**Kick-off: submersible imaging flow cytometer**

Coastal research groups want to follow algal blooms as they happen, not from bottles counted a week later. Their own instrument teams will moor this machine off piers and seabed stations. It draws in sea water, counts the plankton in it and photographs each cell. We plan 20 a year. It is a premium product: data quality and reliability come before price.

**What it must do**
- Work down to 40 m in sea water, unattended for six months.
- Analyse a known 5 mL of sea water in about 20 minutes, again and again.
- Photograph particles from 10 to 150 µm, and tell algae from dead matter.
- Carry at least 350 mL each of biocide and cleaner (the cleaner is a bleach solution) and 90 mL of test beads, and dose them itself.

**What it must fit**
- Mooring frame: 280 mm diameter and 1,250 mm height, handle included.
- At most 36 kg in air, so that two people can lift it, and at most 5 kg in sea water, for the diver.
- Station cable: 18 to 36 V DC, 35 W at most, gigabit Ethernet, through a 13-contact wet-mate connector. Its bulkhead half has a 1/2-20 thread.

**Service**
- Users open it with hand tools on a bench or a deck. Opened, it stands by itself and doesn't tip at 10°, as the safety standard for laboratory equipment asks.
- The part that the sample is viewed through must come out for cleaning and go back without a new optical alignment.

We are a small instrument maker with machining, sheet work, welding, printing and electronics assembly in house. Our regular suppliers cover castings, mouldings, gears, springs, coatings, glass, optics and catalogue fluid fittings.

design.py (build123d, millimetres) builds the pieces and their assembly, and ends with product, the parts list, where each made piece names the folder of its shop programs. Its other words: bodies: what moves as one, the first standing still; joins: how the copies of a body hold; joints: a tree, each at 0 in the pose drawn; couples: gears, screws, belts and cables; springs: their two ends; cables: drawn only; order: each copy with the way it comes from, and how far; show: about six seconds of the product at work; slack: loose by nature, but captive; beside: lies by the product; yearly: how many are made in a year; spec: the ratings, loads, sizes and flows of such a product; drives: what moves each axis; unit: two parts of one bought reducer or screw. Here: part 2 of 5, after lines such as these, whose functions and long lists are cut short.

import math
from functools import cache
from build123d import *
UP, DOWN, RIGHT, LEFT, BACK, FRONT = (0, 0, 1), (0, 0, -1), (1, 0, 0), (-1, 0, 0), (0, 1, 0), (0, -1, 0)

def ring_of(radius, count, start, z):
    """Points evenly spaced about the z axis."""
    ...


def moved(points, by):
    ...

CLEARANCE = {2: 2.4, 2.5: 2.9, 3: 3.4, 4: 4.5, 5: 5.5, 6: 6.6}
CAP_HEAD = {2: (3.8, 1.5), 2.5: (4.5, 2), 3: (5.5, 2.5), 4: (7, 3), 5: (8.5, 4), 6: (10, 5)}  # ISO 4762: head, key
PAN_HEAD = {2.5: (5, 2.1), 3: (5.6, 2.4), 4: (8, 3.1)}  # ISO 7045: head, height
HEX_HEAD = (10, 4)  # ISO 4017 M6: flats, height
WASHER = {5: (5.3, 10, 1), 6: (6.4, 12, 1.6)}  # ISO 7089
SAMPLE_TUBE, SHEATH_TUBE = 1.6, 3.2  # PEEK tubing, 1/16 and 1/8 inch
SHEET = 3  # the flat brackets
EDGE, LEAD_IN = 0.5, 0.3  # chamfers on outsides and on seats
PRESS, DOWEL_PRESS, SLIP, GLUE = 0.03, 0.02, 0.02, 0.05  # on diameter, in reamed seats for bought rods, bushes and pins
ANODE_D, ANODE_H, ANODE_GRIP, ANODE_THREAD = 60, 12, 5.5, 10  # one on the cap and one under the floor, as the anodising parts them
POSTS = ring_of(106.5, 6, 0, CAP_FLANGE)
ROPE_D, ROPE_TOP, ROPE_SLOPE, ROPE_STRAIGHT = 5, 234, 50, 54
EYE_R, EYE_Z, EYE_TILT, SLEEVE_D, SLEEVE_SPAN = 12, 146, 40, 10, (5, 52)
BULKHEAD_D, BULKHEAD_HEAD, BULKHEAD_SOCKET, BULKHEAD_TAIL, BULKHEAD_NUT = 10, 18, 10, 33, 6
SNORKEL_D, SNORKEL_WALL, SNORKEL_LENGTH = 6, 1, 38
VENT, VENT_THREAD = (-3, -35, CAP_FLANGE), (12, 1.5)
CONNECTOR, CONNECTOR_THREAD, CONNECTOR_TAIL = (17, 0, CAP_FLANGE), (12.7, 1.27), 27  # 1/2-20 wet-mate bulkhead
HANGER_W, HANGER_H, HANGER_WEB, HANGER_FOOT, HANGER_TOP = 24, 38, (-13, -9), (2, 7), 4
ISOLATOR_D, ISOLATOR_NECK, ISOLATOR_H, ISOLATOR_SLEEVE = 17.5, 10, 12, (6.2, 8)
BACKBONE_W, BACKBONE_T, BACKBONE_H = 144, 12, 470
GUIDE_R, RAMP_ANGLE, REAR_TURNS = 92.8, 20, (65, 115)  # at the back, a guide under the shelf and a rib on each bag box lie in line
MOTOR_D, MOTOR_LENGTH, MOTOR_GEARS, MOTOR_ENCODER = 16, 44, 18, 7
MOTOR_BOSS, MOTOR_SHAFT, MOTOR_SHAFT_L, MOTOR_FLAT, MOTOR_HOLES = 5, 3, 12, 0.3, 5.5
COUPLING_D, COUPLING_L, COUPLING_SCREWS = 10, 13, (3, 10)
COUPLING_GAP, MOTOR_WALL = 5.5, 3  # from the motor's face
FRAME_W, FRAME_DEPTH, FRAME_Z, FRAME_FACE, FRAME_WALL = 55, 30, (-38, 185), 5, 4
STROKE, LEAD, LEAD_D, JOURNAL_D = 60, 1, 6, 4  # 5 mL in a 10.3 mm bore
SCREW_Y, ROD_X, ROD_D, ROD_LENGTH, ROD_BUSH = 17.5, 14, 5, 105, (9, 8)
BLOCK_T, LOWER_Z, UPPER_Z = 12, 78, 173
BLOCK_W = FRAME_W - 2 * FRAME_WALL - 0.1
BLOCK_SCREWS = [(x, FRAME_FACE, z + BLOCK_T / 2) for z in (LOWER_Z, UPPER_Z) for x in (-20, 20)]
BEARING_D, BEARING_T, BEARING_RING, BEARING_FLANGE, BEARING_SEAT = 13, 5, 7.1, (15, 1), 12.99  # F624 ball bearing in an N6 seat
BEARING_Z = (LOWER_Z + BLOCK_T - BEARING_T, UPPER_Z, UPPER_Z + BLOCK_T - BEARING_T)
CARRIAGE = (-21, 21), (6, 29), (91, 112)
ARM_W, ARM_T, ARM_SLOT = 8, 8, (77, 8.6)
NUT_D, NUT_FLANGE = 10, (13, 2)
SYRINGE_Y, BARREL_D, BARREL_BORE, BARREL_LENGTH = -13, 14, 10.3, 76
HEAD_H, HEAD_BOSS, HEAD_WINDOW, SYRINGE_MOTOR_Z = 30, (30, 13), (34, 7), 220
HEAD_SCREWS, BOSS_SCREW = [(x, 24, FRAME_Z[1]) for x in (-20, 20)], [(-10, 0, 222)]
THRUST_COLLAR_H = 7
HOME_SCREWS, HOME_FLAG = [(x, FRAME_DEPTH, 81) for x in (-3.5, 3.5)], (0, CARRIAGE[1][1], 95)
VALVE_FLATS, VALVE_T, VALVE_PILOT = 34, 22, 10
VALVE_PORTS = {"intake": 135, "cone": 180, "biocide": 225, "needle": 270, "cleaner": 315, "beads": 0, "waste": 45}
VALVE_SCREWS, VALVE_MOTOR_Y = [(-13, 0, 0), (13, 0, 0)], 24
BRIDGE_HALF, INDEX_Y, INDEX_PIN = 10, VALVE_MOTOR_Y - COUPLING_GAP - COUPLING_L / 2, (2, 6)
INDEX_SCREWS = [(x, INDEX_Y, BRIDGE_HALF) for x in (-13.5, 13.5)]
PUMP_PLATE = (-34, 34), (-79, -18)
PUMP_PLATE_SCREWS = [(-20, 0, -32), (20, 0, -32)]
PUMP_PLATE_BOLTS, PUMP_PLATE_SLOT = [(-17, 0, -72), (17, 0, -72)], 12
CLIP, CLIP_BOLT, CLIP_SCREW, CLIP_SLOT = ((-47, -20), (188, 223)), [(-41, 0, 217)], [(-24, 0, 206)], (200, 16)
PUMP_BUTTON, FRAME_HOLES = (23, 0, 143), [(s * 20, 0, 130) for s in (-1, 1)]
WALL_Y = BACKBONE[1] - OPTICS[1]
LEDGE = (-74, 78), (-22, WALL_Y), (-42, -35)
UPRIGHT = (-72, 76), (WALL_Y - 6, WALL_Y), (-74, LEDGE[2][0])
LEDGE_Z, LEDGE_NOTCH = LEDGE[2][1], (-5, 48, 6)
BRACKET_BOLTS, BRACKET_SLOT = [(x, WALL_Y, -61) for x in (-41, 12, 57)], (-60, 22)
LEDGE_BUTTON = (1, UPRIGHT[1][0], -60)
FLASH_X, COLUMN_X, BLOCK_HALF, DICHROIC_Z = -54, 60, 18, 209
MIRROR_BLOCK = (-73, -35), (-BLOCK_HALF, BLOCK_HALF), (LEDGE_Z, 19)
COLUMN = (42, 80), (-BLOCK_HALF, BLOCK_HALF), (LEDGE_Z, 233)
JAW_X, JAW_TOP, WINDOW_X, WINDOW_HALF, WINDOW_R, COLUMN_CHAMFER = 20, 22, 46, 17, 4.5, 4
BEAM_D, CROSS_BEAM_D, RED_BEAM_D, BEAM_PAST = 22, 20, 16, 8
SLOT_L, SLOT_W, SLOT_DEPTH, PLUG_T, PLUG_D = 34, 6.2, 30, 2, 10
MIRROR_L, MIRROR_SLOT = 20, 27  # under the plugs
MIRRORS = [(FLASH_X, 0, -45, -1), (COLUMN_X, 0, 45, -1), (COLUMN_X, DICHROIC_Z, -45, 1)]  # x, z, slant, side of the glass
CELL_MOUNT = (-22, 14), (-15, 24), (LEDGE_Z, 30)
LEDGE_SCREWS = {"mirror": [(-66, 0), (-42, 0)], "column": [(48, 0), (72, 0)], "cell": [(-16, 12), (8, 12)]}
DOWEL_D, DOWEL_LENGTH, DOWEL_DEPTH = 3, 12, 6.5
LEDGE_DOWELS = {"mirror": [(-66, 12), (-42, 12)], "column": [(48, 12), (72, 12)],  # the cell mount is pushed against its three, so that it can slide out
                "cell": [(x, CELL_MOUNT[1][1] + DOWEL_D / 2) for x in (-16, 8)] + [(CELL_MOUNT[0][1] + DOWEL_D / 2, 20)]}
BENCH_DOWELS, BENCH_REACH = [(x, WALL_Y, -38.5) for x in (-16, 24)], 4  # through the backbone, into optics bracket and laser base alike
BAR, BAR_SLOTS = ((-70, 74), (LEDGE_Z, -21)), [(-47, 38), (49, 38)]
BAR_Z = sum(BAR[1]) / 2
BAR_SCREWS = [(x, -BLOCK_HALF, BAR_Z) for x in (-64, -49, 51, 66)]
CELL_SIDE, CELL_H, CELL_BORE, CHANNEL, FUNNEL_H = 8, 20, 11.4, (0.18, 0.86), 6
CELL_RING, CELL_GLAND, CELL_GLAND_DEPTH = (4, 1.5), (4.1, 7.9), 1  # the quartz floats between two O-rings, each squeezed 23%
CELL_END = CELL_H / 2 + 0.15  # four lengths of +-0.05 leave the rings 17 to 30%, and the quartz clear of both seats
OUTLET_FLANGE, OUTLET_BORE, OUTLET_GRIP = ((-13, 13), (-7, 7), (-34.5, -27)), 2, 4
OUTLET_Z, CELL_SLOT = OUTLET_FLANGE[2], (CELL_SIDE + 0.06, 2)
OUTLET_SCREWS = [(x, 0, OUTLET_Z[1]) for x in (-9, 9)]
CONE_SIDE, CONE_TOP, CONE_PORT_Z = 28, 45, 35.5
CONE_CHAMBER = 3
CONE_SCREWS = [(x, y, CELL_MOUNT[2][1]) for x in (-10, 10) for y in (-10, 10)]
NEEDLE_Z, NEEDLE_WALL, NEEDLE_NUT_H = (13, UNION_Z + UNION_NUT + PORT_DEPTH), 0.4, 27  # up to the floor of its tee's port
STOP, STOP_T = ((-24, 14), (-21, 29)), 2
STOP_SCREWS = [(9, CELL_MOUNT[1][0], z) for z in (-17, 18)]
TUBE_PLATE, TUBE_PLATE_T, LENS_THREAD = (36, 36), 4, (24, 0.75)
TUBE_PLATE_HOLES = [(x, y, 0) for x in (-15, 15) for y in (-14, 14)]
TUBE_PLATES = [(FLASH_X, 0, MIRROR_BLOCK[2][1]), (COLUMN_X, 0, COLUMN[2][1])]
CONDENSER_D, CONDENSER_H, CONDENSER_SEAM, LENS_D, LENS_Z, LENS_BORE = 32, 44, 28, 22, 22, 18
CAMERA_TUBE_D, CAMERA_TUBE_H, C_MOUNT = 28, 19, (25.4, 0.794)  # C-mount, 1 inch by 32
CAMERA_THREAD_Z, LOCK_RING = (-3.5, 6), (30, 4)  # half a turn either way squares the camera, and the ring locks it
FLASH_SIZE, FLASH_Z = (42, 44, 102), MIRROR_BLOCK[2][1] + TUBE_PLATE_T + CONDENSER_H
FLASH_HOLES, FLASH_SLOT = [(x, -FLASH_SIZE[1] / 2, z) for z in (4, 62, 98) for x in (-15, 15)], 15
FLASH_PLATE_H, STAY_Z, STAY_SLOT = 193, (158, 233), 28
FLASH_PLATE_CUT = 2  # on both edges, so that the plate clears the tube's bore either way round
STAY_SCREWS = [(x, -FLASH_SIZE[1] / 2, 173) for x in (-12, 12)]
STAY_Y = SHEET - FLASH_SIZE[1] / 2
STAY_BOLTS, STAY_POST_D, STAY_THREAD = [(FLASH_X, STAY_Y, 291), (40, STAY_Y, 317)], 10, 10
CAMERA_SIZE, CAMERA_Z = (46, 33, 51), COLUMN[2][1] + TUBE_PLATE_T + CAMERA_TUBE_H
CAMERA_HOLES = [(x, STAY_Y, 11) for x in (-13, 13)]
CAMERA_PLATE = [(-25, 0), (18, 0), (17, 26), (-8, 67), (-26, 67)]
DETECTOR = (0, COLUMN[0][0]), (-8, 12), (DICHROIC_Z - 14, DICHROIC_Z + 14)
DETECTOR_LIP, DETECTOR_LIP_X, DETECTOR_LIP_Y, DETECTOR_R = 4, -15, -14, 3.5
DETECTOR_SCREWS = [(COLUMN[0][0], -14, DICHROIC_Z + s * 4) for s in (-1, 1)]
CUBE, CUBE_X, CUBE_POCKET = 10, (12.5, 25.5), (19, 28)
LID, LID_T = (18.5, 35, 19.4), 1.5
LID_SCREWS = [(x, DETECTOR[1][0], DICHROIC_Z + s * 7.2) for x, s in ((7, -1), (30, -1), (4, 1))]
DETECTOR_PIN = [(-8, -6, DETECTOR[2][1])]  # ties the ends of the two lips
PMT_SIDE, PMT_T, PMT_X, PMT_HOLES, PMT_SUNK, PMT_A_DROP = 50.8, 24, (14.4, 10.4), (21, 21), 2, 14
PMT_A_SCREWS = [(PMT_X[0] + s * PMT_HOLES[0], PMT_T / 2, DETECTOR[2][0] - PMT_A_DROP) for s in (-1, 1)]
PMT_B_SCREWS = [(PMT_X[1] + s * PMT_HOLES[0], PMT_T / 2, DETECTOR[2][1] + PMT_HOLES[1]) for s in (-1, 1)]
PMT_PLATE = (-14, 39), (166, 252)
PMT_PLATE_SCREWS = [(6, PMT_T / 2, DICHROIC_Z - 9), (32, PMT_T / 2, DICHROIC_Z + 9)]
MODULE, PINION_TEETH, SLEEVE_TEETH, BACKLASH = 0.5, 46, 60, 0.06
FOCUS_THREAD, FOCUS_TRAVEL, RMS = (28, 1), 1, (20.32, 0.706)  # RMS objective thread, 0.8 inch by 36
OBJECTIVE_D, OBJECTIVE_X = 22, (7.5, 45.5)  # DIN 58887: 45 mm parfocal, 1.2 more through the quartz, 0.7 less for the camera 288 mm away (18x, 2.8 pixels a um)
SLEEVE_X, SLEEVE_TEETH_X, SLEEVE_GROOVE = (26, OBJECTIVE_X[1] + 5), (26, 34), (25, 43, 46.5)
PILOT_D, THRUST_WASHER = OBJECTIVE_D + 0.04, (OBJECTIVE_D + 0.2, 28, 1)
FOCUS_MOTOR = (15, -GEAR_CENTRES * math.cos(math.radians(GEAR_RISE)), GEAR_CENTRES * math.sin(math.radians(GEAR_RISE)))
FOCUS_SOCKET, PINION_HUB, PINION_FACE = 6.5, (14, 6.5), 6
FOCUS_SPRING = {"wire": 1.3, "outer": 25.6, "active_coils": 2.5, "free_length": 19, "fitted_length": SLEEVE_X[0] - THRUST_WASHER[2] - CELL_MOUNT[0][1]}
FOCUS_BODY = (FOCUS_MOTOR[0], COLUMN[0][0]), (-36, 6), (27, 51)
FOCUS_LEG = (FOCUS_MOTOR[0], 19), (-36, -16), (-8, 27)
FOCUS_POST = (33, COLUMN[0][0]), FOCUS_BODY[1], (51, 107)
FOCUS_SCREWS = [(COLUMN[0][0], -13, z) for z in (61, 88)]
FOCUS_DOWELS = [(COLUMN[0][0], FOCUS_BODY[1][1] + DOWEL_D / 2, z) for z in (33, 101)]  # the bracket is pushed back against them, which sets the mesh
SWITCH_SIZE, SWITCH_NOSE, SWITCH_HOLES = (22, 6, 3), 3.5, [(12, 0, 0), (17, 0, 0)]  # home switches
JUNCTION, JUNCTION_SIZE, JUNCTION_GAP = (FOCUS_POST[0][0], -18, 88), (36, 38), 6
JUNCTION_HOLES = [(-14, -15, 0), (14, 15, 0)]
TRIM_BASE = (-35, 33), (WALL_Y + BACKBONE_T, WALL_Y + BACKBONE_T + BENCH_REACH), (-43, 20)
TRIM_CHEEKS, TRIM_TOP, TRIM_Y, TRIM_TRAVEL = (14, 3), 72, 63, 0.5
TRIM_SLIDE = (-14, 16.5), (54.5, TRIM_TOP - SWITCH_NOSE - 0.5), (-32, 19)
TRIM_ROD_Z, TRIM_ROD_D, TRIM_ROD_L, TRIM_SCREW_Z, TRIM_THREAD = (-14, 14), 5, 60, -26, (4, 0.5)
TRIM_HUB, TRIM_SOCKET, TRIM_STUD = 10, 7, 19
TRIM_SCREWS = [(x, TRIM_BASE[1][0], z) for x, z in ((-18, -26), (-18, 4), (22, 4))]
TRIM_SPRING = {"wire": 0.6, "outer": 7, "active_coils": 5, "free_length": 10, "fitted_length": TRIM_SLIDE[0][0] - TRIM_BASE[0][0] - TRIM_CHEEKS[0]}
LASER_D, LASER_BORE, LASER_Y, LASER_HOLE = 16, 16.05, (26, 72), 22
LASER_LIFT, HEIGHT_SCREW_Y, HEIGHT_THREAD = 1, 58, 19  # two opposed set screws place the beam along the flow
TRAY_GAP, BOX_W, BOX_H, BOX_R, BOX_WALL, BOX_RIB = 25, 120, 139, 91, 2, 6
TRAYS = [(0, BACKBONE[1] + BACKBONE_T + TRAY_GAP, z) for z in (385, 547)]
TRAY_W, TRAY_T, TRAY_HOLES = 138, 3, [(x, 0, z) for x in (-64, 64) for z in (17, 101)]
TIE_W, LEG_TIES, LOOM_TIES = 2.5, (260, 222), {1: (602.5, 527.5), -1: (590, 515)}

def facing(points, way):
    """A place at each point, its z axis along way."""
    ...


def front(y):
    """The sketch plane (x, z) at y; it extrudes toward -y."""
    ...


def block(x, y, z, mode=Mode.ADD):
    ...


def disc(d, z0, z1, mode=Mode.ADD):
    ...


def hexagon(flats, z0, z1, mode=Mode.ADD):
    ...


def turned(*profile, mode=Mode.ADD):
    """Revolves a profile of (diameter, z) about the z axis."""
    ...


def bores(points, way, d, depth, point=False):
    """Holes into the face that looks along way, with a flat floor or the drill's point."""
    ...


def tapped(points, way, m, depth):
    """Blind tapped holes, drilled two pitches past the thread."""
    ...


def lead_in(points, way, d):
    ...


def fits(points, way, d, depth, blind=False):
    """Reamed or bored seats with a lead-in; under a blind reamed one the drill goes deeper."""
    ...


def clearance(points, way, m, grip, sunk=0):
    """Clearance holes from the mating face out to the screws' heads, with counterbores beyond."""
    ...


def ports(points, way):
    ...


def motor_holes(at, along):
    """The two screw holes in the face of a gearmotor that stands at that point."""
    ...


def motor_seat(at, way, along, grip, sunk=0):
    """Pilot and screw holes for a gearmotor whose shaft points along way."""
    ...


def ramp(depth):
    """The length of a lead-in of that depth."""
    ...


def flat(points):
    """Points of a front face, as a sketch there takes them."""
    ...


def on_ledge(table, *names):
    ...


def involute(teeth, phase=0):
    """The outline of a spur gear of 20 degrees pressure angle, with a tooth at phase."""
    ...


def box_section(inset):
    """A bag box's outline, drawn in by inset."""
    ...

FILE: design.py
def make_bag_box():
    """Shields a reagent bag from the tube's mouth, and holds all of it if it splits; its two ribs ride on the bore"""
    outside, room, root = box_section(0), box_section(BOX_WALL), BOX_R - BOX_WALL / 2
    rise = ramp(GUIDE_R - root)
    with BuildPart() as box:
        extrude(outside, BOX_H)
        block((-TRAY_W / 2, TRAY_W / 2), (0, TRAY_T), (0, BOX_H))
        extrude(Pos(0, 0, BOX_WALL) * room, BOX_H, mode=Mode.SUBTRACT)
        for turn in REAR_TURNS:
            with BuildSketch(Pos(0, -TRAYS[0][1], 0) * Rot(0, 0, turn) * Plane.XZ.location) as rib:
                Polygon((root, 0), (GUIDE_R, rise), (GUIDE_R, BOX_H - rise), (root, BOX_H), align=None)
            extrude(rib.sketch, BOX_RIB / 2, both=True)
        clearance(TRAY_HOLES, BACK, 4, TRAY_T)
    return box.part


# Syringe pump


def make_pump_frame():
    half = FRAME_W / 2
    with BuildPart() as frame:
        block((-half, half), (0, FRAME_DEPTH), FRAME_Z)
        block((FRAME_WALL - half, half - FRAME_WALL), (FRAME_FACE, FRAME_DEPTH), FRAME_Z, Mode.SUBTRACT)
        with BuildSketch(front(FRAME_FACE)):
            with Locations((0, CARRIAGE[2][1] + (STROKE - ARM_T) / 2)):
                SlotOverall(*ARM_SLOT, rotation=90)
        extrude(amount=FRAME_FACE, mode=Mode.SUBTRACT)
        bores([(0, 0, 0)], FRONT, VALVE_PILOT + 0.1, FRAME_FACE)
        clearance(VALVE_SCREWS, BACK, 3, FRAME_FACE)
        clearance(BLOCK_SCREWS, FRONT, 3, 2, FRAME_FACE - 2)
        bores(PUMP_PLATE_SCREWS + FRAME_HOLES, FRONT, 3, FRAME_FACE)
        tapped([PUMP_BUTTON], FRONT, 4, 7.5)
    return frame.part


def bearing_block(z):
    block((-BLOCK_W / 2, BLOCK_W / 2), (FRAME_FACE, FRAME_DEPTH), (z, z + BLOCK_T))
    bores([(0, SCREW_Y, z + BLOCK_T)], UP, BEARING_FLANGE[0] + 0.5, BEARING_FLANGE[1])
    fits([(0, SCREW_Y, z + BLOCK_T - BEARING_FLANGE[1])], UP, BEARING_SEAT, BLOCK_T)
    tapped([p for p in BLOCK_SCREWS if z < p[2] < z + BLOCK_T], FRONT, 3, 7)


def make_lower_block():
    """Steadies the screw's free end"""
    with BuildPart() as lower:
        bearing_block(LOWER_Z)
        fits([(s * ROD_X, SCREW_Y, LOWER_Z + BLOCK_T) for s in (-1, 1)], UP, ROD_D - PRESS, BLOCK_T)
        tapped(HOME_SCREWS, BACK, 2, 4)
    return lower.part


def make_upper_block():
    """Takes the screw's thrust both ways on a pair of flanged bearings."""
    with BuildPart() as upper:
        bearing_block(UPPER_Z)
        fits([(s * ROD_X, SCREW_Y, UPPER_Z) for s in (-1, 1)], DOWN, ROD_D + SLIP, BLOCK_T)
        bores([(0, SCREW_Y, UPPER_Z)], DOWN, BEARING_FLANGE[0] + 0.5, BEARING_FLANGE[1])
        lead_in([(0, SCREW_Y, UPPER_Z + BEARING_FLANGE[1])], DOWN, BEARING_SEAT)
        tapped(HEAD_SCREWS, UP, 3, 6)
    return upper.part


def make_carriage():
    top = CARRIAGE[2][1]
    height = top - CARRIAGE[2][0]
    with BuildPart() as carriage:
        block(*CARRIAGE)
        block((-ARM_W / 2, ARM_W / 2), (SYRINGE_Y - 5, CARRIAGE[1][0]), (top - ARM_T, top))
        fits([(0, SCREW_Y, top - NUT_FLANGE[1])], UP, NUT_D + GLUE, height)
        bores([(0, SCREW_Y, top)], UP, NUT_FLANGE[0] + 1, NUT_FLANGE[1])
        fits([(s * ROD_X, SCREW_Y, top) for s in (-1, 1)], UP, ROD_BUSH[0] - PRESS, height)
        clearance([(0, SYRINGE_Y, top - ARM_T)], UP, 3, ARM_T)
        bores([HOME_FLAG], BACK, 2 + GLUE, 4, point=True)
    return carriage.part


def make_motor_head():
    half, z = FRAME_W / 2, FRAME_Z[1]
    boss, top = HEAD_BOSS[0] / 2, z + HEAD_H + HEAD_BOSS[1]
    with BuildPart() as head:
        block((-half, half), (0, FRAME_DEPTH), (z, z + HEAD_H))
        block((-boss, boss), (0, FRAME_DEPTH), (z + HEAD_H, top))
        block((-HEAD_WINDOW[0] / 2, HEAD_WINDOW[0] / 2), (0, FRAME_DEPTH), (z, z + HEAD_WINDOW[1]), Mode.SUBTRACT)
        bores([(0, SCREW_Y, top)], UP, MOTOR_D + 0.2, top - SYRINGE_MOTOR_Z)
        motor_seat((0, SCREW_Y, SYRINGE_MOTOR_Z), DOWN, RIGHT, MOTOR_WALL)
        bores([(0, SCREW_Y, z)], DOWN, MOTOR_D, SYRINGE_MOTOR_Z - MOTOR_WALL - z)
        bores([(0, FRAME_DEPTH, SYRINGE_MOTOR_Z - COUPLING_GAP - s) for s in COUPLING_SCREWS], BACK, 5.5, FRAME_DEPTH - SCREW_Y)  # key holes
        clearance(HEAD_SCREWS, UP, 3, HEAD_H)
        tapped(CLIP_SCREW + BOSS_SCREW, FRONT, 2.5, 6)
    return head.part


def make_coupling():
    """Joins a gearmotor to a 3 mm shaft, with a set screw on each flat"""
    with BuildPart() as coupling:
        disc(COUPLING_D, 0, COUPLING_L)
        chamfer(coupling.edges().filter_by(GeomType.CIRCLE), EDGE)
        fits([(0, 0, COUPLING_L)], UP, MOTOR_SHAFT, COUPLING_L)
        lead_in([(0, 0, 0)], DOWN, MOTOR_SHAFT)
        bores([(0, COUPLING_D / 2, z) for z in COUPLING_SCREWS], BACK, 3, COUPLING_D / 2)
        bores([(0, -COUPLING_D / 2, COUPLING_L / 2)], FRONT, INDEX_PIN[0] + GLUE, COUPLING_D / 2)  # on the valve, for the index pin
    return coupling.part


def make_thrust_collar():
    with BuildPart() as collar:
        disc(BEARING_RING - 0.6, 0, 1)
        disc(COUPLING_D + 1, 1, THRUST_COLLAR_H)
        fits([(0, 0, 0)], DOWN, JOURNAL_D, THRUST_COLLAR_H)
        bores([(0, COUPLING_D / 2 + EDGE, 4)], BACK, 3, COUPLING_D / 2 + EDGE)
    return collar.part


def make_valve_bridge():
    """Holds the valve's gearmotor behind the frame"""
    with BuildPart() as bridge:
        block((-18, 18), (FRAME_FACE, VALVE_MOTOR_Y), (-BRIDGE_HALF, BRIDGE_HALF))
        block((-9, 9), (FRAME_FACE, VALVE_MOTOR_Y - MOTOR_WALL), (-BRIDGE_HALF, BRIDGE_HALF), Mode.SUBTRACT)
        motor_seat((0, VALVE_MOTOR_Y, 0), FRONT, UP, MOTOR_WALL)
        clearance(VALVE_SCREWS, BACK, 3, VALVE_MOTOR_Y)
        tapped(INDEX_SCREWS, UP, 2, 4)
    return bridge.part


def plate_outline(x, z, corner=2):
    with Locations((sum(x) / 2, sum(z) / 2)):
        RectangleRounded(x[1] - x[0], z[1] - z[0], corner)


def make_pump_plate():
    with BuildPart() as plate:
        with BuildSketch(front(0)):
            plate_outline(*PUMP_PLATE)
            with Locations(*[(x, z + PUMP_PLATE_SLOT / 2) for x, z in flat(PUMP_PLATE_BOLTS)]):
                SlotCenterToCenter(PUMP_PLATE_SLOT, CLEARANCE[5], rotation=90, mode=Mode.SUBTRACT)
            with Locations(*flat(PUMP_PLATE_SCREWS)):
                Circle(CLEARANCE[3] / 2, mode=Mode.SUBTRACT)
        extrude(amount=SHEET)
    return plate.part


def make_pump_clip():
    with BuildPart() as clip:
        with BuildSketch(front(0)):
            plate_outline(*CLIP)
            with Locations(*flat(CLIP_BOLT)):
                Circle(CLEARANCE[5] / 2, mode=Mode.SUBTRACT)
            with Locations((CLIP_BOLT[0][0], CLIP_SLOT[0])):
                SlotOverall(CLIP_SLOT[1], CLEARANCE[5], rotation=90, mode=Mode.SUBTRACT)
            with Locations(*flat(CLIP_SCREW)):
                Circle(CLEARANCE[2.5] / 2, mode=Mode.SUBTRACT)
        extrude(amount=SHEET)
    return clip.part


# Optics


def make_optics_bracket():
    x, width, back = LEDGE_NOTCH
    thick = LEDGE_Z - LEDGE[2][0]
    with BuildPart() as bracket:
        block(*LEDGE)
        block(*UPRIGHT)
        with BuildSketch(Plane.XY.offset(LEDGE_Z)):
            with Locations((x, back)):
                RectangleRounded(width, width, 6, align=(Align.CENTER, Align.MAX))
        extrude(amount=-thick, mode=Mode.SUBTRACT)
        with BuildSketch(front(WALL_Y)):
            with Locations(*[(p[0], BRACKET_SLOT[0]) for p in BRACKET_BOLTS]):
                SlotOverall(BRACKET_SLOT[1], CLEARANCE[5], rotation=90)
        extrude(amount=WALL_Y - UPRIGHT[1][0], mode=Mode.SUBTRACT)
        clearance(on_ledge(LEDGE_SCREWS), DOWN, 4, thick)
        fits(on_ledge(LEDGE_DOWELS), UP, DOWEL_D - DOWEL_PRESS, thick)
        fits(BENCH_DOWELS, BACK, DOWEL_D + SLIP, BENCH_REACH + 1, blind=True)
        bores([LEDGE_BUTTON], FRONT, 4, WALL_Y - UPRIGHT[1][0])
    return bracket.part


def mirror_place(x, z, slant, side):
    """The middle of a mirror's slot on the block's front; its coated face lies on the beam's corner."""
    return Pos(x, -BLOCK_HALF, z) * Rot(90, 0, 0) * Rot(0, 0, slant) * Pos(0, side * SLOT_W / 2, 0)


def mirror_slots(mirrors):
    for mirror_at in mirrors:
        for length, depth in ((SLOT_L, PLUG_T), (MIRROR_SLOT, SLOT_DEPTH)):
            with BuildSketch(mirror_place(*mirror_at)) as slot:
                SlotOverall(length, SLOT_W)
            extrude(slot.sketch, -depth, mode=Mode.SUBTRACT)
        bores([mirror_place(*mirror_at).position], FRONT, PLUG_D, PLUG_T)


def ledge_holes(name):
    tapped(on_ledge(LEDGE_SCREWS, name), DOWN, 4, 8.5)
    fits(on_ledge(LEDGE_DOWELS, name), DOWN, DOWEL_D + SLIP, DOWEL_DEPTH, blind=True)


def make_mirror_block():
    top = MIRROR_BLOCK[2][1]
    with BuildPart() as body:
        block(*MIRROR_BLOCK)
        bores([TUBE_PLATES[0]], UP, BEAM_D, top + BEAM_PAST)
        bores([(MIRROR_BLOCK[0][1], 0, 0)], RIGHT, CROSS_BEAM_D, MIRROR_BLOCK[0][1] - FLASH_X + 6)
        mirror_slots(MIRRORS[:1])
        ledge_holes("mirror")
        tapped(BAR_SCREWS[:2], FRONT, 3, 6)
        tapped(moved(TUBE_PLATE_HOLES, TUBE_PLATES[0]), UP, 2.5, 4.7)
    return body.part


# Each home switch looks at the edge of a plain brass face that passes it in mid travel, so it tells on which side an axis stands, and homing never meets an end
SWITCH_PLACES = [Plane(origin=(SLEEVE_GROOVE[1], BLOCK_HALF, 0), x_dir=RIGHT, z_dir=BACK).location,
                 Plane(origin=(TRIM_SLIDE[0][0], TRIM_TOP, TRIM_SCREW_Z), x_dir=LEFT, z_dir=BACK).location]
SWITCH_SCREWS = [[tuple((place * Pos(p)).position) for p in SWITCH_HOLES] for place in SWITCH_PLACES]


def make_optical_block():
    (left, right), _, (_, top) = COLUMN
    d, pitch = FOCUS_THREAD
    with BuildPart() as body:
        with BuildSketch(front(BLOCK_HALF)) as outline:
            Polygon((JAW_X, LEDGE_Z), (right, LEDGE_Z), (right, top), (left, top), (left, JAW_TOP), (JAW_X, JAW_TOP), (JAW_X, WINDOW_HALF),
                    (WINDOW_X, WINDOW_HALF), (WINDOW_X, -WINDOW_HALF), (JAW_X, -WINDOW_HALF), align=None)
            fillet([v for v in outline.vertices() if JAW_X < v.X < right and v.Y < top], WINDOW_R)
        extrude(amount=2 * BLOCK_HALF)
        chamfer(body.edges().filter_by(Axis.Z).group_by(Axis.X)[-1].sort_by(Axis.Y)[0], COLUMN_CHAMFER)
        bores([TUBE_PLATES[1]], UP, BEAM_D, top + BEAM_PAST, point=True)
        bores([(WINDOW_X, 0, 0)], LEFT, CROSS_BEAM_D, COLUMN_X - WINDOW_X)
        bores([(WINDOW_X - 1, 0, 0)], LEFT, d, 1 + FOCUS_SOCKET)
        bores([(WINDOW_X, 0, 0)], LEFT, d - pitch, FOCUS_SOCKET + 1.6 * pitch)
        bores([(left, 0, DICHROIC_Z)], LEFT, RED_BEAM_D, COLUMN_X - left)
        mirror_slots(MIRRORS[1:])
        ledge_holes("column")
        tapped(BAR_SCREWS[2:], FRONT, 3, 6)
        tapped(moved(TUBE_PLATE_HOLES, TUBE_PLATES[1]), UP, 2.5, 4.7)
        tapped(FOCUS_SCREWS, LEFT, 3, 6)
        fits(FOCUS_DOWELS, LEFT, DOWEL_D - DOWEL_PRESS, DOWEL_DEPTH, blind=True)
        tapped(SWITCH_SCREWS[0], BACK, 2, 3.7)
        tapped(DETECTOR_SCREWS, LEFT, 2.5, 5.7)
    return body.part


def make_slot_plug():
    with BuildPart() as plug:
        with BuildSketch():
            SlotOverall(SLOT_L - 0.2, SLOT_W - 0.2)
            Circle(PLUG_D / 2 - 0.1)
        extrude(amount=-PLUG_T)
    return plug.part


def make_cross_bar():
    with BuildPart() as bar:
        with BuildSketch(front(-BLOCK_HALF)):
            plate_outline(*BAR, 1)
            for x, length in BAR_SLOTS:
                with Locations((x, BAR_Z)):
                    SlotOverall(length, CLEARANCE[3], mode=Mode.SUBTRACT)
        extrude(amount=SHEET)
    return bar.part


def make_cell_mount():
    """Slides off the objective and out to the front with its cell, for cleaning."""
    (left, right), (near, far), (_, top) = CELL_MOUNT
    half = OUTLET_FLANGE[1][1] + 0.03
    with BuildPart() as mount:
        block(*CELL_MOUNT)
        block((left, right), (-half, half), (LEDGE_Z, OUTLET_Z[1]), Mode.SUBTRACT)
        fits([(0, 0, top)], UP, CELL_BORE, top - OUTLET_Z[1])
        lead_in([(0, 0, OUTLET_Z[1])], DOWN, CELL_BORE)
        bores([(right, 0, 0)], RIGHT, RED_BEAM_D, right - left)
        bores([(right, 0, 0)], RIGHT, PILOT_D, FOCUS_SOCKET)
        bores([(0, far, 0)], BACK, 6.5, far - near)
        tapped(on_ledge(LEDGE_SCREWS, "cell"), DOWN, 4, 8.5)
        tapped(OUTLET_SCREWS, DOWN, 3, 7)
        tapped(CONE_SCREWS, UP, 3, 6)
        tapped(STOP_SCREWS, FRONT, 3, 5)
    return mount.part


def cell_gland(side):
    """The groove for an O-ring over or under the cell; the ring clings to its inner lip."""
    (inner, outer), face, floor = CELL_GLAND, side * CELL_END, side * (CELL_END + CELL_GLAND_DEPTH)
    turned((inner, face), (outer, face), (outer, floor), (inner, floor), mode=Mode.SUBTRACT)


def make_sheath_cone():
    """Wraps the sample in sheath water; its bore runs on without a step into the cell's funnel."""
    half, seat = CONE_SIDE / 2, CELL_MOUNT[2][1]
    with BuildPart() as cone:
        block((-half, half), (-half, half), (seat, CONE_TOP))
        disc(CELL_BORE - 0.06, CELL_END, seat)
        chamfer(cone.edges().group_by(Axis.Z)[0], LEAD_IN)
        cell_gland(1)
        ports([(0, 0, CONE_TOP)], UP)
        bores([(0, 0, CONE_TOP)], UP, CONE_CHAMBER, CONE_TOP - CELL_END)
        for way in (BACK, LEFT):  # sheath inlet, purge
            mouth = [(way[0] * half, way[1] * half, CONE_PORT_Z)]
            ports(mouth, way)
            bores(mouth, way, SAMPLE_TUBE, half)
        clearance(CONE_SCREWS, UP, 3, CONE_TOP - seat)
    return cone.part


def make_cell_outlet():
    """Takes the cell in its slot on the bench; its flange, screwed into the mount's slot, squares the cell to the beams and bears the nut's torque"""
    half, top = CELL_SLOT[0] / 2, CELL_SLOT[1] - CELL_END
    side = [(half, -CELL_END), (half, top - LEAD_IN), (half + LEAD_IN, top)]
    with BuildPart() as outlet:
        block(*OUTLET_FLANGE)
        disc(CELL_BORE - 0.06, OUTLET_Z[1], top)
        with BuildSketch(Plane.XZ):
            Polygon(*side, *[(-x, z) for x, z in reversed(side)], align=None)
        extrude(amount=CELL_BORE, both=True, mode=Mode.SUBTRACT)
        cell_gland(-1)
        ports([(0, 0, OUTLET_Z[0])], DOWN)
        disc(OUTLET_BORE, OUTLET_Z[0], 0, Mode.SUBTRACT)
        clearance(OUTLET_SCREWS, DOWN, 3, OUTLET_GRIP, OUTLET_Z[1] - OUTLET_Z[0] - OUTLET_GRIP)
    return outlet.part


def make_needle():
    with BuildPart() as needle:
        disc(SAMPLE_TUBE, *NEEDLE_Z)
        disc(SAMPLE_TUBE - 2 * NEEDLE_WALL, *NEEDLE_Z, Mode.SUBTRACT)
    return needle.part


def make_beam_stop():
    with BuildPart() as stop:
        with BuildSketch(front(CELL_MOUNT[1][0])):
            plate_outline(*STOP)
            with Locations(*flat(STOP_SCREWS)):
                Circle(CLEARANCE[3] / 2, mode=Mode.SUBTRACT)
        extrude(amount=STOP_T)
    return stop.part


def make_focus_sleeve():
    """Carries the objective and leaves its barrel bare to grip; its axis is z here, x in the optics."""
    (start, end), (root, near, far), (d, pitch) = SLEEVE_X, SLEEVE_GROOVE, FOCUS_THREAD
    with BuildPart() as sleeve:
        turned((OBJECTIVE_D + 0.2, start), (d, start), (d, near), (root, near), (root, far), (d, far), (d, end - 0.6 * pitch), (d - 1.2 * pitch, end),
               (RMS[0], end), (RMS[0], OBJECTIVE_X[1]), (OBJECTIVE_D + 0.2, OBJECTIVE_X[1]))
        with BuildSketch(Plane.XY.offset(SLEEVE_TEETH_X[0])):
            Polygon(*involute(SLEEVE_TEETH), align=None)
            Circle(root / 2, mode=Mode.SUBTRACT)
        extrude(amount=SLEEVE_TEETH_X[1] - SLEEVE_TEETH_X[0])
    return sleeve.part


def make_focus_pinion():
    hub_d, hub = PINION_HUB
    with BuildPart() as pinion:
        disc(hub_d, 0, hub)
        with BuildSketch(Plane.XY.offset(hub)):
            Polygon(*involute(PINION_TEETH), align=None)
        extrude(amount=PINION_FACE)
        fits([(0, 0, 0)], DOWN, MOTOR_SHAFT, hub + PINION_FACE)
        bores([(0, hub_d / 2, COUPLING_SCREWS[0])], BACK, 3, hub_d / 2)
    return pinion.part


JUNCTION_PLACE = Plane(origin=JUNCTION, x_dir=FRONT, z_dir=LEFT).location
JUNCTION_POSTS = [tuple((JUNCTION_PLACE * Pos(p)).position) for p in JUNCTION_HOLES]


def make_focus_bracket():
    with BuildPart() as bracket:
        for limits in (FOCUS_BODY, FOCUS_LEG, FOCUS_POST):
            block(*limits)
        fillet([e for e in bracket.edges().filter_by(Axis.X) if (e.center().Y, e.center().Z) == (FOCUS_LEG[1][1], FOCUS_LEG[2][1])], 5.5)
        motor_seat(FOCUS_MOTOR, RIGHT, UP, 2, 2)
        clearance(FOCUS_SCREWS, LEFT, 3, FOCUS_POST[0][1] - FOCUS_POST[0][0])
        bores(JUNCTION_POSTS, LEFT, 3, FOCUS_POST[0][1] - FOCUS_POST[0][0])
    return bracket.part


def make_tube_plate():
    with BuildPart() as plate:
        with BuildSketch():
            RectangleRounded(*TUBE_PLATE, 3)
            Circle(LENS_THREAD[0] / 2, mode=Mode.SUBTRACT)
        extrude(amount=TUBE_PLATE_T)
        clearance(TUBE_PLATE_HOLES, UP, 2.5, TUBE_PLATE_T)
    return plate.part


def lens_stub(thread, z, way):
    """The profile of a short thread with its relief, from the shoulder at z out to its end."""
    d, length, relief = thread[0], TUBE_PLATE_T, 1.2
    return [(d - 1.2, z), (d - 1.2, z + way * relief), (d, z + way * relief), (d, z + way * (length - EDGE)), (d - 2 * EDGE, z + way * length)]

def make_condenser_tube():
    with BuildPart() as tube:
        turned((LENS_BORE, -TUBE_PLATE_T), *reversed(lens_stub(LENS_THREAD, 0, -1)), (CONDENSER_D - 2, 0), (CONDENSER_D, 1), (CONDENSER_D, CONDENSER_SEAM - 1), (CONDENSER_D - 2, CONDENSER_SEAM - 1),
               (CONDENSER_D - 2, CONDENSER_SEAM + 1), (CONDENSER_D, CONDENSER_SEAM + 1), (CONDENSER_D, CONDENSER_H), (LENS_D + 1.1, CONDENSER_H), (LENS_D + 0.1, CONDENSER_H - EDGE),
               (LENS_D + 0.1, LENS_Z), (LENS_BORE, LENS_Z))
    return tube.part


def make_camera_tube():
    d, (end, run_out), relief = LENS_THREAD[0], CAMERA_THREAD_Z, 1.2
    with BuildPart() as tube:
        turned((LENS_BORE, end), (d - 2 * EDGE, end), (d, end + EDGE), (d, run_out), (d - relief, run_out), (d - relief, run_out + relief), (CAMERA_TUBE_D, run_out + relief),
               (CAMERA_TUBE_D, CAMERA_TUBE_H), *lens_stub(C_MOUNT, CAMERA_TUBE_H, 1), (LENS_BORE, CAMERA_TUBE_H + TUBE_PLATE_T))
    return tube.part


def make_flash_plate():
    half = FLASH_SIZE[0] / 2 - FLASH_PLATE_CUT
    with BuildPart() as plate:
        with BuildSketch(front(-FLASH_SIZE[1] / 2)):
            plate_outline((-half, half), (0, FLASH_PLATE_H), 1)
            with Locations(*flat(FLASH_HOLES[:2])):
                Circle(CLEARANCE[3] / 2, mode=Mode.SUBTRACT)
            with Locations(*[(x, z + FLASH_SLOT / 2) for x, z in flat(FLASH_HOLES[2:] + STAY_SCREWS)]):
                SlotCenterToCenter(FLASH_SLOT, CLEARANCE[3] + 0.2, rotation=90, mode=Mode.SUBTRACT)
        extrude(amount=SHEET)
    return plate.part


def make_flash_stay():
    half = FLASH_SIZE[0] / 2
    with BuildPart() as stay:
        with BuildSketch(front(STAY_Y)):
            plate_outline((-half, half), STAY_Z, 1)
            with Locations((0, STAY_BOLTS[0][2] - FLASH_Z)):
                SlotOverall(STAY_SLOT, CLEARANCE[5], mode=Mode.SUBTRACT)
            with Locations(*flat(STAY_SCREWS)):
                Circle(1.5, mode=Mode.SUBTRACT)
        extrude(amount=SHEET)
    return stay.part


def make_camera_plate():
    x, _, z = STAY_BOLTS[1]
    with BuildPart() as plate:
        with BuildSketch(front(STAY_Y)):
            Polygon(*CAMERA_PLATE, align=None)
            fillet(vertices(), 2)
            with Locations((x - COLUMN_X + 3, z - CAMERA_Z)):
                SlotCenterToCenter(6, CLEARANCE[5], mode=Mode.SUBTRACT)
            with Locations(*flat(CAMERA_HOLES)):
                SlotOverall(14, CLEARANCE[3], rotation=90, mode=Mode.SUBTRACT)
        extrude(amount=SHEET)
    return plate.part


def make_stay_post():
    length = WALL_Y - STAY_Y
    with BuildPart() as post:
        disc(STAY_POST_D, 0, length)
        chamfer(post.edges().filter_by(GeomType.CIRCLE), EDGE)
        tapped([(0, 0, length)], UP, 5, STAY_THREAD)
        tapped([(0, 0, 0)], DOWN, 5, STAY_THREAD)
    return post.part


def make_detector_block():
    (left, right), (near, far), (low, high) = DETECTOR
    flange = right - SHEET
    with BuildPart() as body:
        block((DETECTOR_LIP_X, right), (DETECTOR_LIP_Y, far), (low, high))
        block((flange, right), (-BLOCK_HALF, far), (low, high))
        for end, y in ((flange, near), (left, far)):
            with BuildSketch(front(y)):
                plate_outline((2 * DETECTOR_LIP_X, end), (low + DETECTOR_LIP, high - DETECTOR_LIP), DETECTOR_R)
            extrude(amount=y + BLOCK_HALF, mode=Mode.SUBTRACT)
        with BuildSketch(front(CUBE / 2)):
            with Locations((CUBE_POCKET[0], DICHROIC_Z)):
                RectangleRounded(CUBE_POCKET[1], CUBE + 0.2, 2.2)
        extrude(amount=CUBE / 2 - near, mode=Mode.SUBTRACT)
        bores([(CUBE_X[0], 0, high)], UP, 8, high - DICHROIC_Z)
        bores([(CUBE_X[1], 0, low)], DOWN, 8, DICHROIC_Z - low)
        bores([(right, 0, DICHROIC_Z)], RIGHT, 8, right - CUBE_X[1] - CUBE / 2)
        clearance(DETECTOR_SCREWS, LEFT, 2.5, SHEET)
        tapped(LID_SCREWS, FRONT, 2, 4.2)
        tapped(PMT_PLATE_SCREWS, BACK, 3, 6)
        fits(DETECTOR_PIN, UP, DOWEL_D - DOWEL_PRESS, high - low)
    return body.part


def make_detector_lid():
    with BuildPart() as lid:
        with BuildSketch(front(DETECTOR[1][0])):
            with Locations((LID[0], DICHROIC_Z)):
                RectangleRounded(*LID[1:], 3)
            with Locations(*flat(LID_SCREWS)):
                Circle(CLEARANCE[2] / 2, mode=Mode.SUBTRACT)
        extrude(amount=LID_T)
    return lid.part


def make_detector_plate():
    """Carries both photomultipliers from behind"""
    with BuildPart() as plate:
        with BuildSketch(front(PMT_T / 2 + SHEET)):
            plate_outline(*PMT_PLATE)
            for d, points in ((CLEARANCE[3], PMT_PLATE_SCREWS), (CLEARANCE[2.5], PMT_A_SCREWS), (2.5, PMT_B_SCREWS)):
                with Locations(*flat(points)):
                    Circle(d / 2, mode=Mode.SUBTRACT)
        extrude(amount=SHEET)
    return plate.part


TRIM_MOTOR, TRIM_RODS = (TRIM_BASE[0][1], TRIM_Y, TRIM_SCREW_Z), [(TRIM_BASE[0][1], TRIM_Y, z) for z in TRIM_ROD_Z]


def make_laser_base():
    (left, right), (near, far), z = TRIM_BASE
    with BuildPart() as base:
        block((left, right), (near, TRIM_TOP), z)
        block((left + TRIM_CHEEKS[0], right - TRIM_CHEEKS[1]), (far, TRIM_TOP), z, Mode.SUBTRACT)
        bores([(0, far, 0)], BACK, LASER_HOLE, far - near)
        clearance(TRIM_SCREWS, BACK, 3, far - near)
        fits(moved(BENCH_DOWELS, (0, BACKBONE_T, 0)), FRONT, DOWEL_D + SLIP, far - near)
        tapped(SWITCH_SCREWS[1], BACK, 2, 3.7)
        fits(TRIM_RODS, RIGHT, TRIM_ROD_D - PRESS, TRIM_ROD_L, blind=True)
        fits(TRIM_RODS, RIGHT, TRIM_ROD_D + SLIP, TRIM_CHEEKS[1])
        bores([(left, TRIM_Y, 0)], LEFT, 3.5, TRIM_CHEEKS[0])  # key hole
        motor_seat(TRIM_MOTOR, LEFT, UP, TRIM_CHEEKS[1])
    return base.part


def make_laser_slide():
    """Brass, so that it is its own bushes and nut"""
    (left, right), (near, far), (low, high) = TRIM_SLIDE
    with BuildPart() as slide:
        block(*TRIM_SLIDE)
        with BuildSketch(front(far)):
            SlotCenterToCenter(2 * LASER_LIFT, LASER_BORE, rotation=90)
        extrude(amount=far - near, mode=Mode.SUBTRACT)
        bores([(0, HEIGHT_SCREW_Y, high)], UP, 3, high + HEIGHT_THREAD)
        bores([(0, HEIGHT_SCREW_Y, low)], DOWN, CLEARANCE[3], -low - HEIGHT_THREAD)
        fits([(left, TRIM_Y, z) for z in TRIM_ROD_Z], LEFT, TRIM_ROD_D + 2 * SLIP, right - left)
        bores([(right, TRIM_Y, TRIM_SCREW_Z)], RIGHT, TRIM_THREAD[0], right - left)
        bores([(left, TRIM_Y, 0)], LEFT, 3, -left)
    return slide.part


def make_trim_screw():
    """Its hub sits on the gearmotor's shaft"""
    d, end = TRIM_THREAD[0], TRIM_HUB + TRIM_STUD
    with BuildPart() as screw:
        turned((0, 0), (COUPLING_D, 0), (COUPLING_D, TRIM_HUB), (d - 0.8, TRIM_HUB), (d - 0.8, TRIM_HUB + 1.5), (d, TRIM_HUB + 1.5), (d, end - EDGE), (d - 2 * EDGE, end), (0, end))
        fits([(0, 0, 0)], DOWN, MOTOR_SHAFT, TRIM_SOCKET, blind=True)
        bores([(0, COUPLING_D / 2, COUPLING_SCREWS[0])], BACK, 3, COUPLING_D / 2)
    return screw.part


def coil(sizes):
    with BuildPart() as spring:
        disc(sizes["outer"], 0, sizes["fitted_length"])
        Hole(sizes["outer"] / 2 - sizes["wire"])
    return spring.part


def make_trim_spring():
    """Takes up the screw's backlash with 3 N"""
    return coil(TRIM_SPRING)


def make_focus_spring():
    """Holds the sleeve on one flank of its greased thread with 5 to 6 N, over a PTFE washer"""
    return coil(FOCUS_SPRING)


# Standard parts


@cache
def make_screw(standard, m, length):
    head, key = CAP_HEAD[m]
    tip = 0.12 * m
    with BuildPart() as screw:
        turned((0, -length), (m - 2 * tip, -length), (m, tip - length), (m, 0), (0, 0))
        if standard == "ISO4762":
            turned((0, 0), (head, 0), (head, 0.9 * m), (head - 0.18 * m, m), (0, m))
            hexagon(key, 0.45 * m, m, Mode.SUBTRACT)
        elif standard == "ISO7045":
            head, height = PAN_HEAD[m]
            turned((0, 0), (head, 0), (head, 0.45 * height), (0.85 * head, 0.8 * height), (0.6 * head, height), (0, height))
            with Locations((0, 0, height)), PolarLocations(0, 2, 0, 180):
                Box(0.5 * head, 0.12 * head, 1.1 * height, mode=Mode.SUBTRACT)
        elif standard == "ISO4017":
            hexagon(HEX_HEAD[0], 0, HEX_HEAD[1])
        elif standard == "ISO10642":
            turned((0, 0), (2.24 * m, 0), (m, -0.62 * m), (0, -0.62 * m))
            hexagon(0.625 * m, -0.44 * m, 0, Mode.SUBTRACT)
        else:
            hexagon(m / 2, -0.39 * m, 0, Mode.SUBTRACT)
    return screw.part


@cache
def make_washer(m):
    bore, outside, thick = WASHER[m]
    with BuildPart() as washer:
        disc(outside, 0, thick)
        Hole(bore / 2)
    return washer.part


def make_dome_nut():
    with BuildPart() as nut:
        hexagon(10, 0, 4.8)
        disc(9.5, 4.8, 7.25)
        with Locations((0, 0, 7.25)):
            Sphere(4.75, arc_size1=0, align=(Align.CENTER, Align.CENTER, Align.MIN))
        bores([(0, 0, 0)], DOWN, 6, 7.2)
    return nut.part


def make_lock_nut():
    with BuildPart() as nut:
        hexagon(10, 0, 5.2)
        turned((0, 5.2), (9.4, 5.2), (8, 7), (0, 7))
        Hole(3)
    return nut.part


def make_stud(m, length):
    with BuildPart() as rod:
        disc(m, -length, 0)
        chamfer(rod.edges().group_by(Axis.Z)[0], 0.1 * m)
    return rod.part


def make_pin(d, length):
    with BuildPart() as pin:
        disc(d, 0, length)
        chamfer(pin.edges().filter_by(GeomType.CIRCLE), min(0.1 * d, 0.07 * length))
    return pin.part


def make_ring(bore, outside, height):
    with BuildPart() as ring:
        disc(outside, 0, height)
        Hole(bore / 2)
    return ring.part


def make_bearing_outer():
    with BuildPart() as ring:
        disc(BEARING_D, 0, BEARING_T)
        disc(BEARING_FLANGE[0], BEARING_T - BEARING_FLANGE[1], BEARING_T)
        Hole(BEARING_RING / 2 + 0.05)
    return ring.part


def make_o_ring(bore, cord):
    with BuildPart() as ring:
        Torus((bore + cord) / 2, cord / 2)
    return ring.part


STANDOFF = {3: (5.5, 6, 5), 4: (7, 8, 8)}  # flats, stud, thread depth


def make_standoff(m, length):
    flats, stud, depth = STANDOFF[m]
    with BuildPart() as standoff:
        hexagon(flats, 0, length)
        disc(m, -stud, 0)
        bores([(0, 0, length)], UP, m, depth)
    return standoff.part


def make_spacer(m, length):
    with BuildPart() as spacer:
        hexagon(STANDOFF[m][0], 0, length)
        Hole(m / 2)
    return spacer.part


# Bought units


def rope_place(side):
    """Where the rope leaves its eye, with z along the rope."""
    tilt, slope = math.radians(EYE_TILT), math.radians(ROPE_SLOPE)
    start = (side * (POSTS[0][0] - EYE_R * math.cos(tilt)), 0, EYE_Z + EYE_R * math.sin(tilt))
    return facing([start], (-side * math.cos(slope), 0, math.sin(slope)))[0]


def make_handle_rope():
    (a, b), (d, c) = [[(rope_place(side) * Pos(0, 0, z)).position for z in (0, ROPE_STRAIGHT)] for side in (-1, 1)]
    with BuildPart() as rope:
        with BuildLine() as path:
            Line(a, b)
            Spline(b, (0, 0, ROPE_TOP), c, tangents=[b - a, d - c])
            Line(c, d)
        with BuildSketch(rope_place(-1)):
            Circle(ROPE_D / 2)
        sweep(path=path.wire())
        for side in (-1, 1):
            with Locations(Pos(side * POSTS[0][0], 0, EYE_Z) * Rot(0, side * EYE_TILT, 0) * Rot(0, 0, 90)):
                Torus(EYE_R, ROPE_D / 2 + 0.1)
    return rope.part


def make_rope_sleeve():
    start, end = SLEEVE_SPAN
    with BuildPart() as sleeve:
        turned((ROPE_D, start), (SLEEVE_D - 2, start), (SLEEVE_D, start + 8), (SLEEVE_D, start + 20), (SLEEVE_D - 3, start + 32), (SLEEVE_D - 3, end), (ROPE_D, end))
    return sleeve.part


def make_isolator():
    """With its ring, cushions the chassis and parts it electrically from the wet housing."""
    (low, high), bore = HANGER_FOOT, ISOLATOR_SLEEVE[1]
    with BuildPart() as isolator:
        turned((bore, low), (ISOLATOR_NECK, low), (ISOLATOR_NECK, high), (ISOLATOR_D, high), (ISOLATOR_D, high + 2), (13, ISOLATOR_H), (bore, ISOLATOR_H))
    return isolator.part


def make_grommet(hole, bore, panel):
    with BuildPart() as grommet:
        turned((bore + 2, -1.5), (hole + 4, -1.5), (hole + 4, 0), (hole, 0), (hole, panel), (hole + 4, panel), (hole + 4, panel + 1.5), (bore + 2, panel + 1.5), (bore, panel), (bore, 0))
    return grommet.part


def make_tie(x, y, bundle, bundle_d):
    """A cable tie drawn up round a bar's section and the bundle that lies against it."""
    with BuildPart() as tie:
        with BuildSketch():
            with BuildLine() as held:
                Polyline((x[0], y[0]), (x[1], y[0]), (x[1], y[1]), (x[0], y[1]), close=True)
                Polyline(*[p[:2] for p in moved(ring_of(bundle_d / 2, 12, 0, 0), (*bundle, 0))], close=True)
            inside = make_hull(held.edges(), mode=Mode.PRIVATE)
            offset(inside, 1, mode=Mode.ADD)
            add(inside, mode=Mode.SUBTRACT)
        extrude(amount=TIE_W / 2, both=True)
        block((x[0], x[0] + 4.5), (y[1] + 0.5, y[1] + 4), (-2.2, 2.2))
    return tie.part


def make_bulkhead():
    with BuildPart() as bulkhead:
        disc(16, 0, 3)
        disc(9, 3, 9)
        hexagon(11, 9, BULKHEAD_HEAD)
        disc(13.8, 0, 1.15, Mode.SUBTRACT)
        disc(BULKHEAD_D, -BULKHEAD_TAIL, 2)
        bores([(0, 0, BULKHEAD_HEAD)], UP, SNORKEL_D, BULKHEAD_SOCKET)
        ports([(0, 0, -BULKHEAD_TAIL)], DOWN)
        Hole(SAMPLE_TUBE / 2)
    return bulkhead.part


def make_bulkhead_nut():
    with BuildPart() as nut:
        hexagon(13, 0, BULKHEAD_NUT)
        Hole(BULKHEAD_D / 2)
    return nut.part


def make_inlet_screen():
    with BuildPart() as screen:
        turned((SNORKEL_D, -4), (8, -4), (9, 0), (9, 8), (6, 10), (0, 10), (0, 8), (4, 8), (4, 0), (SNORKEL_D, 0))
        for z in (2.5, 6):
            for x, y, _ in ring_of(4.5, 6, 0, 0):
                bores([(x, y, z)], (x, y, 0), 1.6, 3)
    return screen.part


def sealed_stud(d, length):
    """A threaded stud under a head, with an O-ring's recess round it."""
    disc(d + 5.2, 0, 1.5, Mode.SUBTRACT)
    disc(d, -length, 2)


def make_vent_plug():
    with BuildPart() as plug:
        hexagon(20, 0, 19)
        sealed_stud(VENT_THREAD[0], 14)
    return plug.part


def make_anode():
    with BuildPart() as anode:
        disc(ANODE_D, 0, ANODE_H)
        chamfer(anode.edges().group_by(Axis.Z)[-1], 4)
        clearance([(0, 0, 0)], UP, 6, ANODE_GRIP, ANODE_H - ANODE_GRIP)
    return anode.part


def make_connector():
    with BuildPart() as connector:
        hexagon(22, 0, 8)
        disc(20, 8, 40)
        sealed_stud(CONNECTOR_THREAD[0], CONNECTOR_TAIL)
    return connector.part


def make_dummy_plug():
    with BuildPart() as plug:
        turned((0, 40), (20, 40), (20, 72), (18, 72), (9, 86), (8, 86), (8, 148), (11, 148), (11, 154), (9, 155), (0, 155))
    return plug.part


def make_locking_sleeve():
    with BuildPart() as sleeve:
        turned((20, 10), (31, 10), (31, 38), (32.5, 38), (32, 66), (27, 71), (20, 71))
        bores(ring_of(17, 12, 15, 10), DOWN, 5, 26)  # flutes for the fingers
    return sleeve.part


def make_gearmotor():
    end = MOTOR_ENCODER - MOTOR_LENGTH
    with BuildPart() as motor:
        disc(MOTOR_D, -MOTOR_GEARS, 0)
        disc(MOTOR_BOSS, 0, 1)
        bores([(0, 0, 1)], UP, MOTOR_SHAFT + 0.06, 7)
        bores(motor_holes((0, 0, 0), RIGHT), UP, 2, 5)
        disc(MOTOR_D, -MOTOR_LENGTH, end)
        disc(MOTOR_D - 3, end, -MOTOR_GEARS)
    return motor.part


def make_motor_can():
    with BuildPart() as can:
        disc(MOTOR_D - 0.5, MOTOR_ENCODER - MOTOR_LENGTH, -MOTOR_GEARS)
        disc(MOTOR_D - 3, -MOTOR_LENGTH, 0, Mode.SUBTRACT)
    return can.part


def shaft_flat(z0, z1):
    block((-2, 2), (MOTOR_SHAFT / 2 - MOTOR_FLAT, 2), (z0, z1), Mode.SUBTRACT)


def make_motor_shaft():
    with BuildPart() as shaft:
        disc(MOTOR_SHAFT, -6, MOTOR_SHAFT_L)
        shaft_flat(COUPLING_GAP, MOTOR_SHAFT_L)
    return shaft.part


def make_lead_screw():
    end = SYRINGE_MOTOR_Z - MOTOR_SHAFT_L - EDGE
    with BuildPart() as screw:
        disc(JOURNAL_D, BEARING_Z[0], FRAME_Z[1] + THRUST_COLLAR_H + 2)
        disc(LEAD_D, LOWER_Z + BLOCK_T, UPPER_Z)
        disc(MOTOR_SHAFT, FRAME_Z[1], end)
        shaft_flat(end - 6, end)
    return screw.part


def make_lead_nut():
    low, top = CARRIAGE[2]
    with BuildPart() as nut:
        disc(NUT_D, low, top)
        disc(NUT_FLANGE[0], top - NUT_FLANGE[1], top)
        disc(LEAD_D + 0.06, low, top, Mode.SUBTRACT)
    return nut.part


def make_home_sensor():
    """A light barrier that the carriage's pin breaks"""
    z = HOME_FLAG[2]
    with BuildPart() as sensor:
        block((-6, 6), (FRAME_DEPTH, FRAME_DEPTH + 3), (LOWER_Z, z - 8))
        block((-6, 6), (FRAME_DEPTH, FRAME_DEPTH + 5), (z - 8, z + 3))
        block((-1.5, 1.5), (FRAME_DEPTH, FRAME_DEPTH + 5), (z - 4, z + 3), Mode.SUBTRACT)
        clearance(HOME_SCREWS, BACK, 2, 3)
    return sensor.part


def make_index_sensor():
    """A light barrier that the coupling's pin breaks once a turn, from which the encoder counts the ports"""
    with BuildPart() as sensor:
        block((-17, 17), (INDEX_Y - 4.5, INDEX_Y + 4.5), (BRIDGE_HALF, BRIDGE_HALF + 3))
        block((-3, 3), (INDEX_Y - 4.5, INDEX_Y + 4.5), (5.7, BRIDGE_HALF))
        block((-3, 3), (INDEX_Y - 1.5, INDEX_Y + 1.5), (0, BRIDGE_HALF), Mode.SUBTRACT)
        clearance(INDEX_SCREWS, UP, 2, 3)
    return sensor.part


def make_home_switch():
    """Its nose lies 0.5 off the metal that it senses"""
    length, width, height = SWITCH_SIZE
    with BuildPart() as switch:
        block((-2, length - 2), (-width / 2, width / 2), (0, height))
        block((-1.5, 1.5), (-1.5, 1.5), (-SWITCH_NOSE, 0))
        clearance(SWITCH_HOLES, UP, 2, height)
    return switch.part


def valve_port(angle):
    """The mouth of a port in the pump's frame, with z pointing out of it."""
    way = (math.cos(math.radians(angle)), 0, math.sin(math.radians(angle)))
    return facing([(way[0] * VALVE_FLATS / 2, SYRINGE_Y, way[2] * VALVE_FLATS / 2)], way)[0]


def make_valve_body():
    with BuildPart() as valve:
        with BuildSketch(front(0)):
            RegularPolygon(VALVE_FLATS / 2, 8, major_radius=False, rotation=22.5)
        extrude(amount=VALVE_T)
        with BuildSketch(front(3)):
            Circle(VALVE_PILOT / 2)
        extrude(amount=3)
        bores([(0, -4, 0)], BACK, 18.2, 4.1)
        bores([(0, 3, 0)], BACK, MOTOR_SHAFT + 0.06, 8)
        for angle in (90, *VALVE_PORTS.values()):
            place = valve_port(angle)
            ports([place.position], tuple(place.z_axis.direction))
            bores([place.position], tuple(place.z_axis.direction), 1, 11.5)
            bores([(place * Pos(0, 0, -11)).position + Vector(0, 6, 0)], BACK, 0.8, 6.6)
        bores(VALVE_SCREWS, BACK, 3, 7)
    return valve.part


def make_valve_rotor():
    """Its z axis points out of the valve's back."""
    end = VALVE_MOTOR_Y - MOTOR_SHAFT_L - EDGE
    with BuildPart() as rotor:
        disc(18, -8.05, -4.05)
        disc(MOTOR_SHAFT, -5, end)
        shaft_flat(end - 6, end)
    return rotor.part
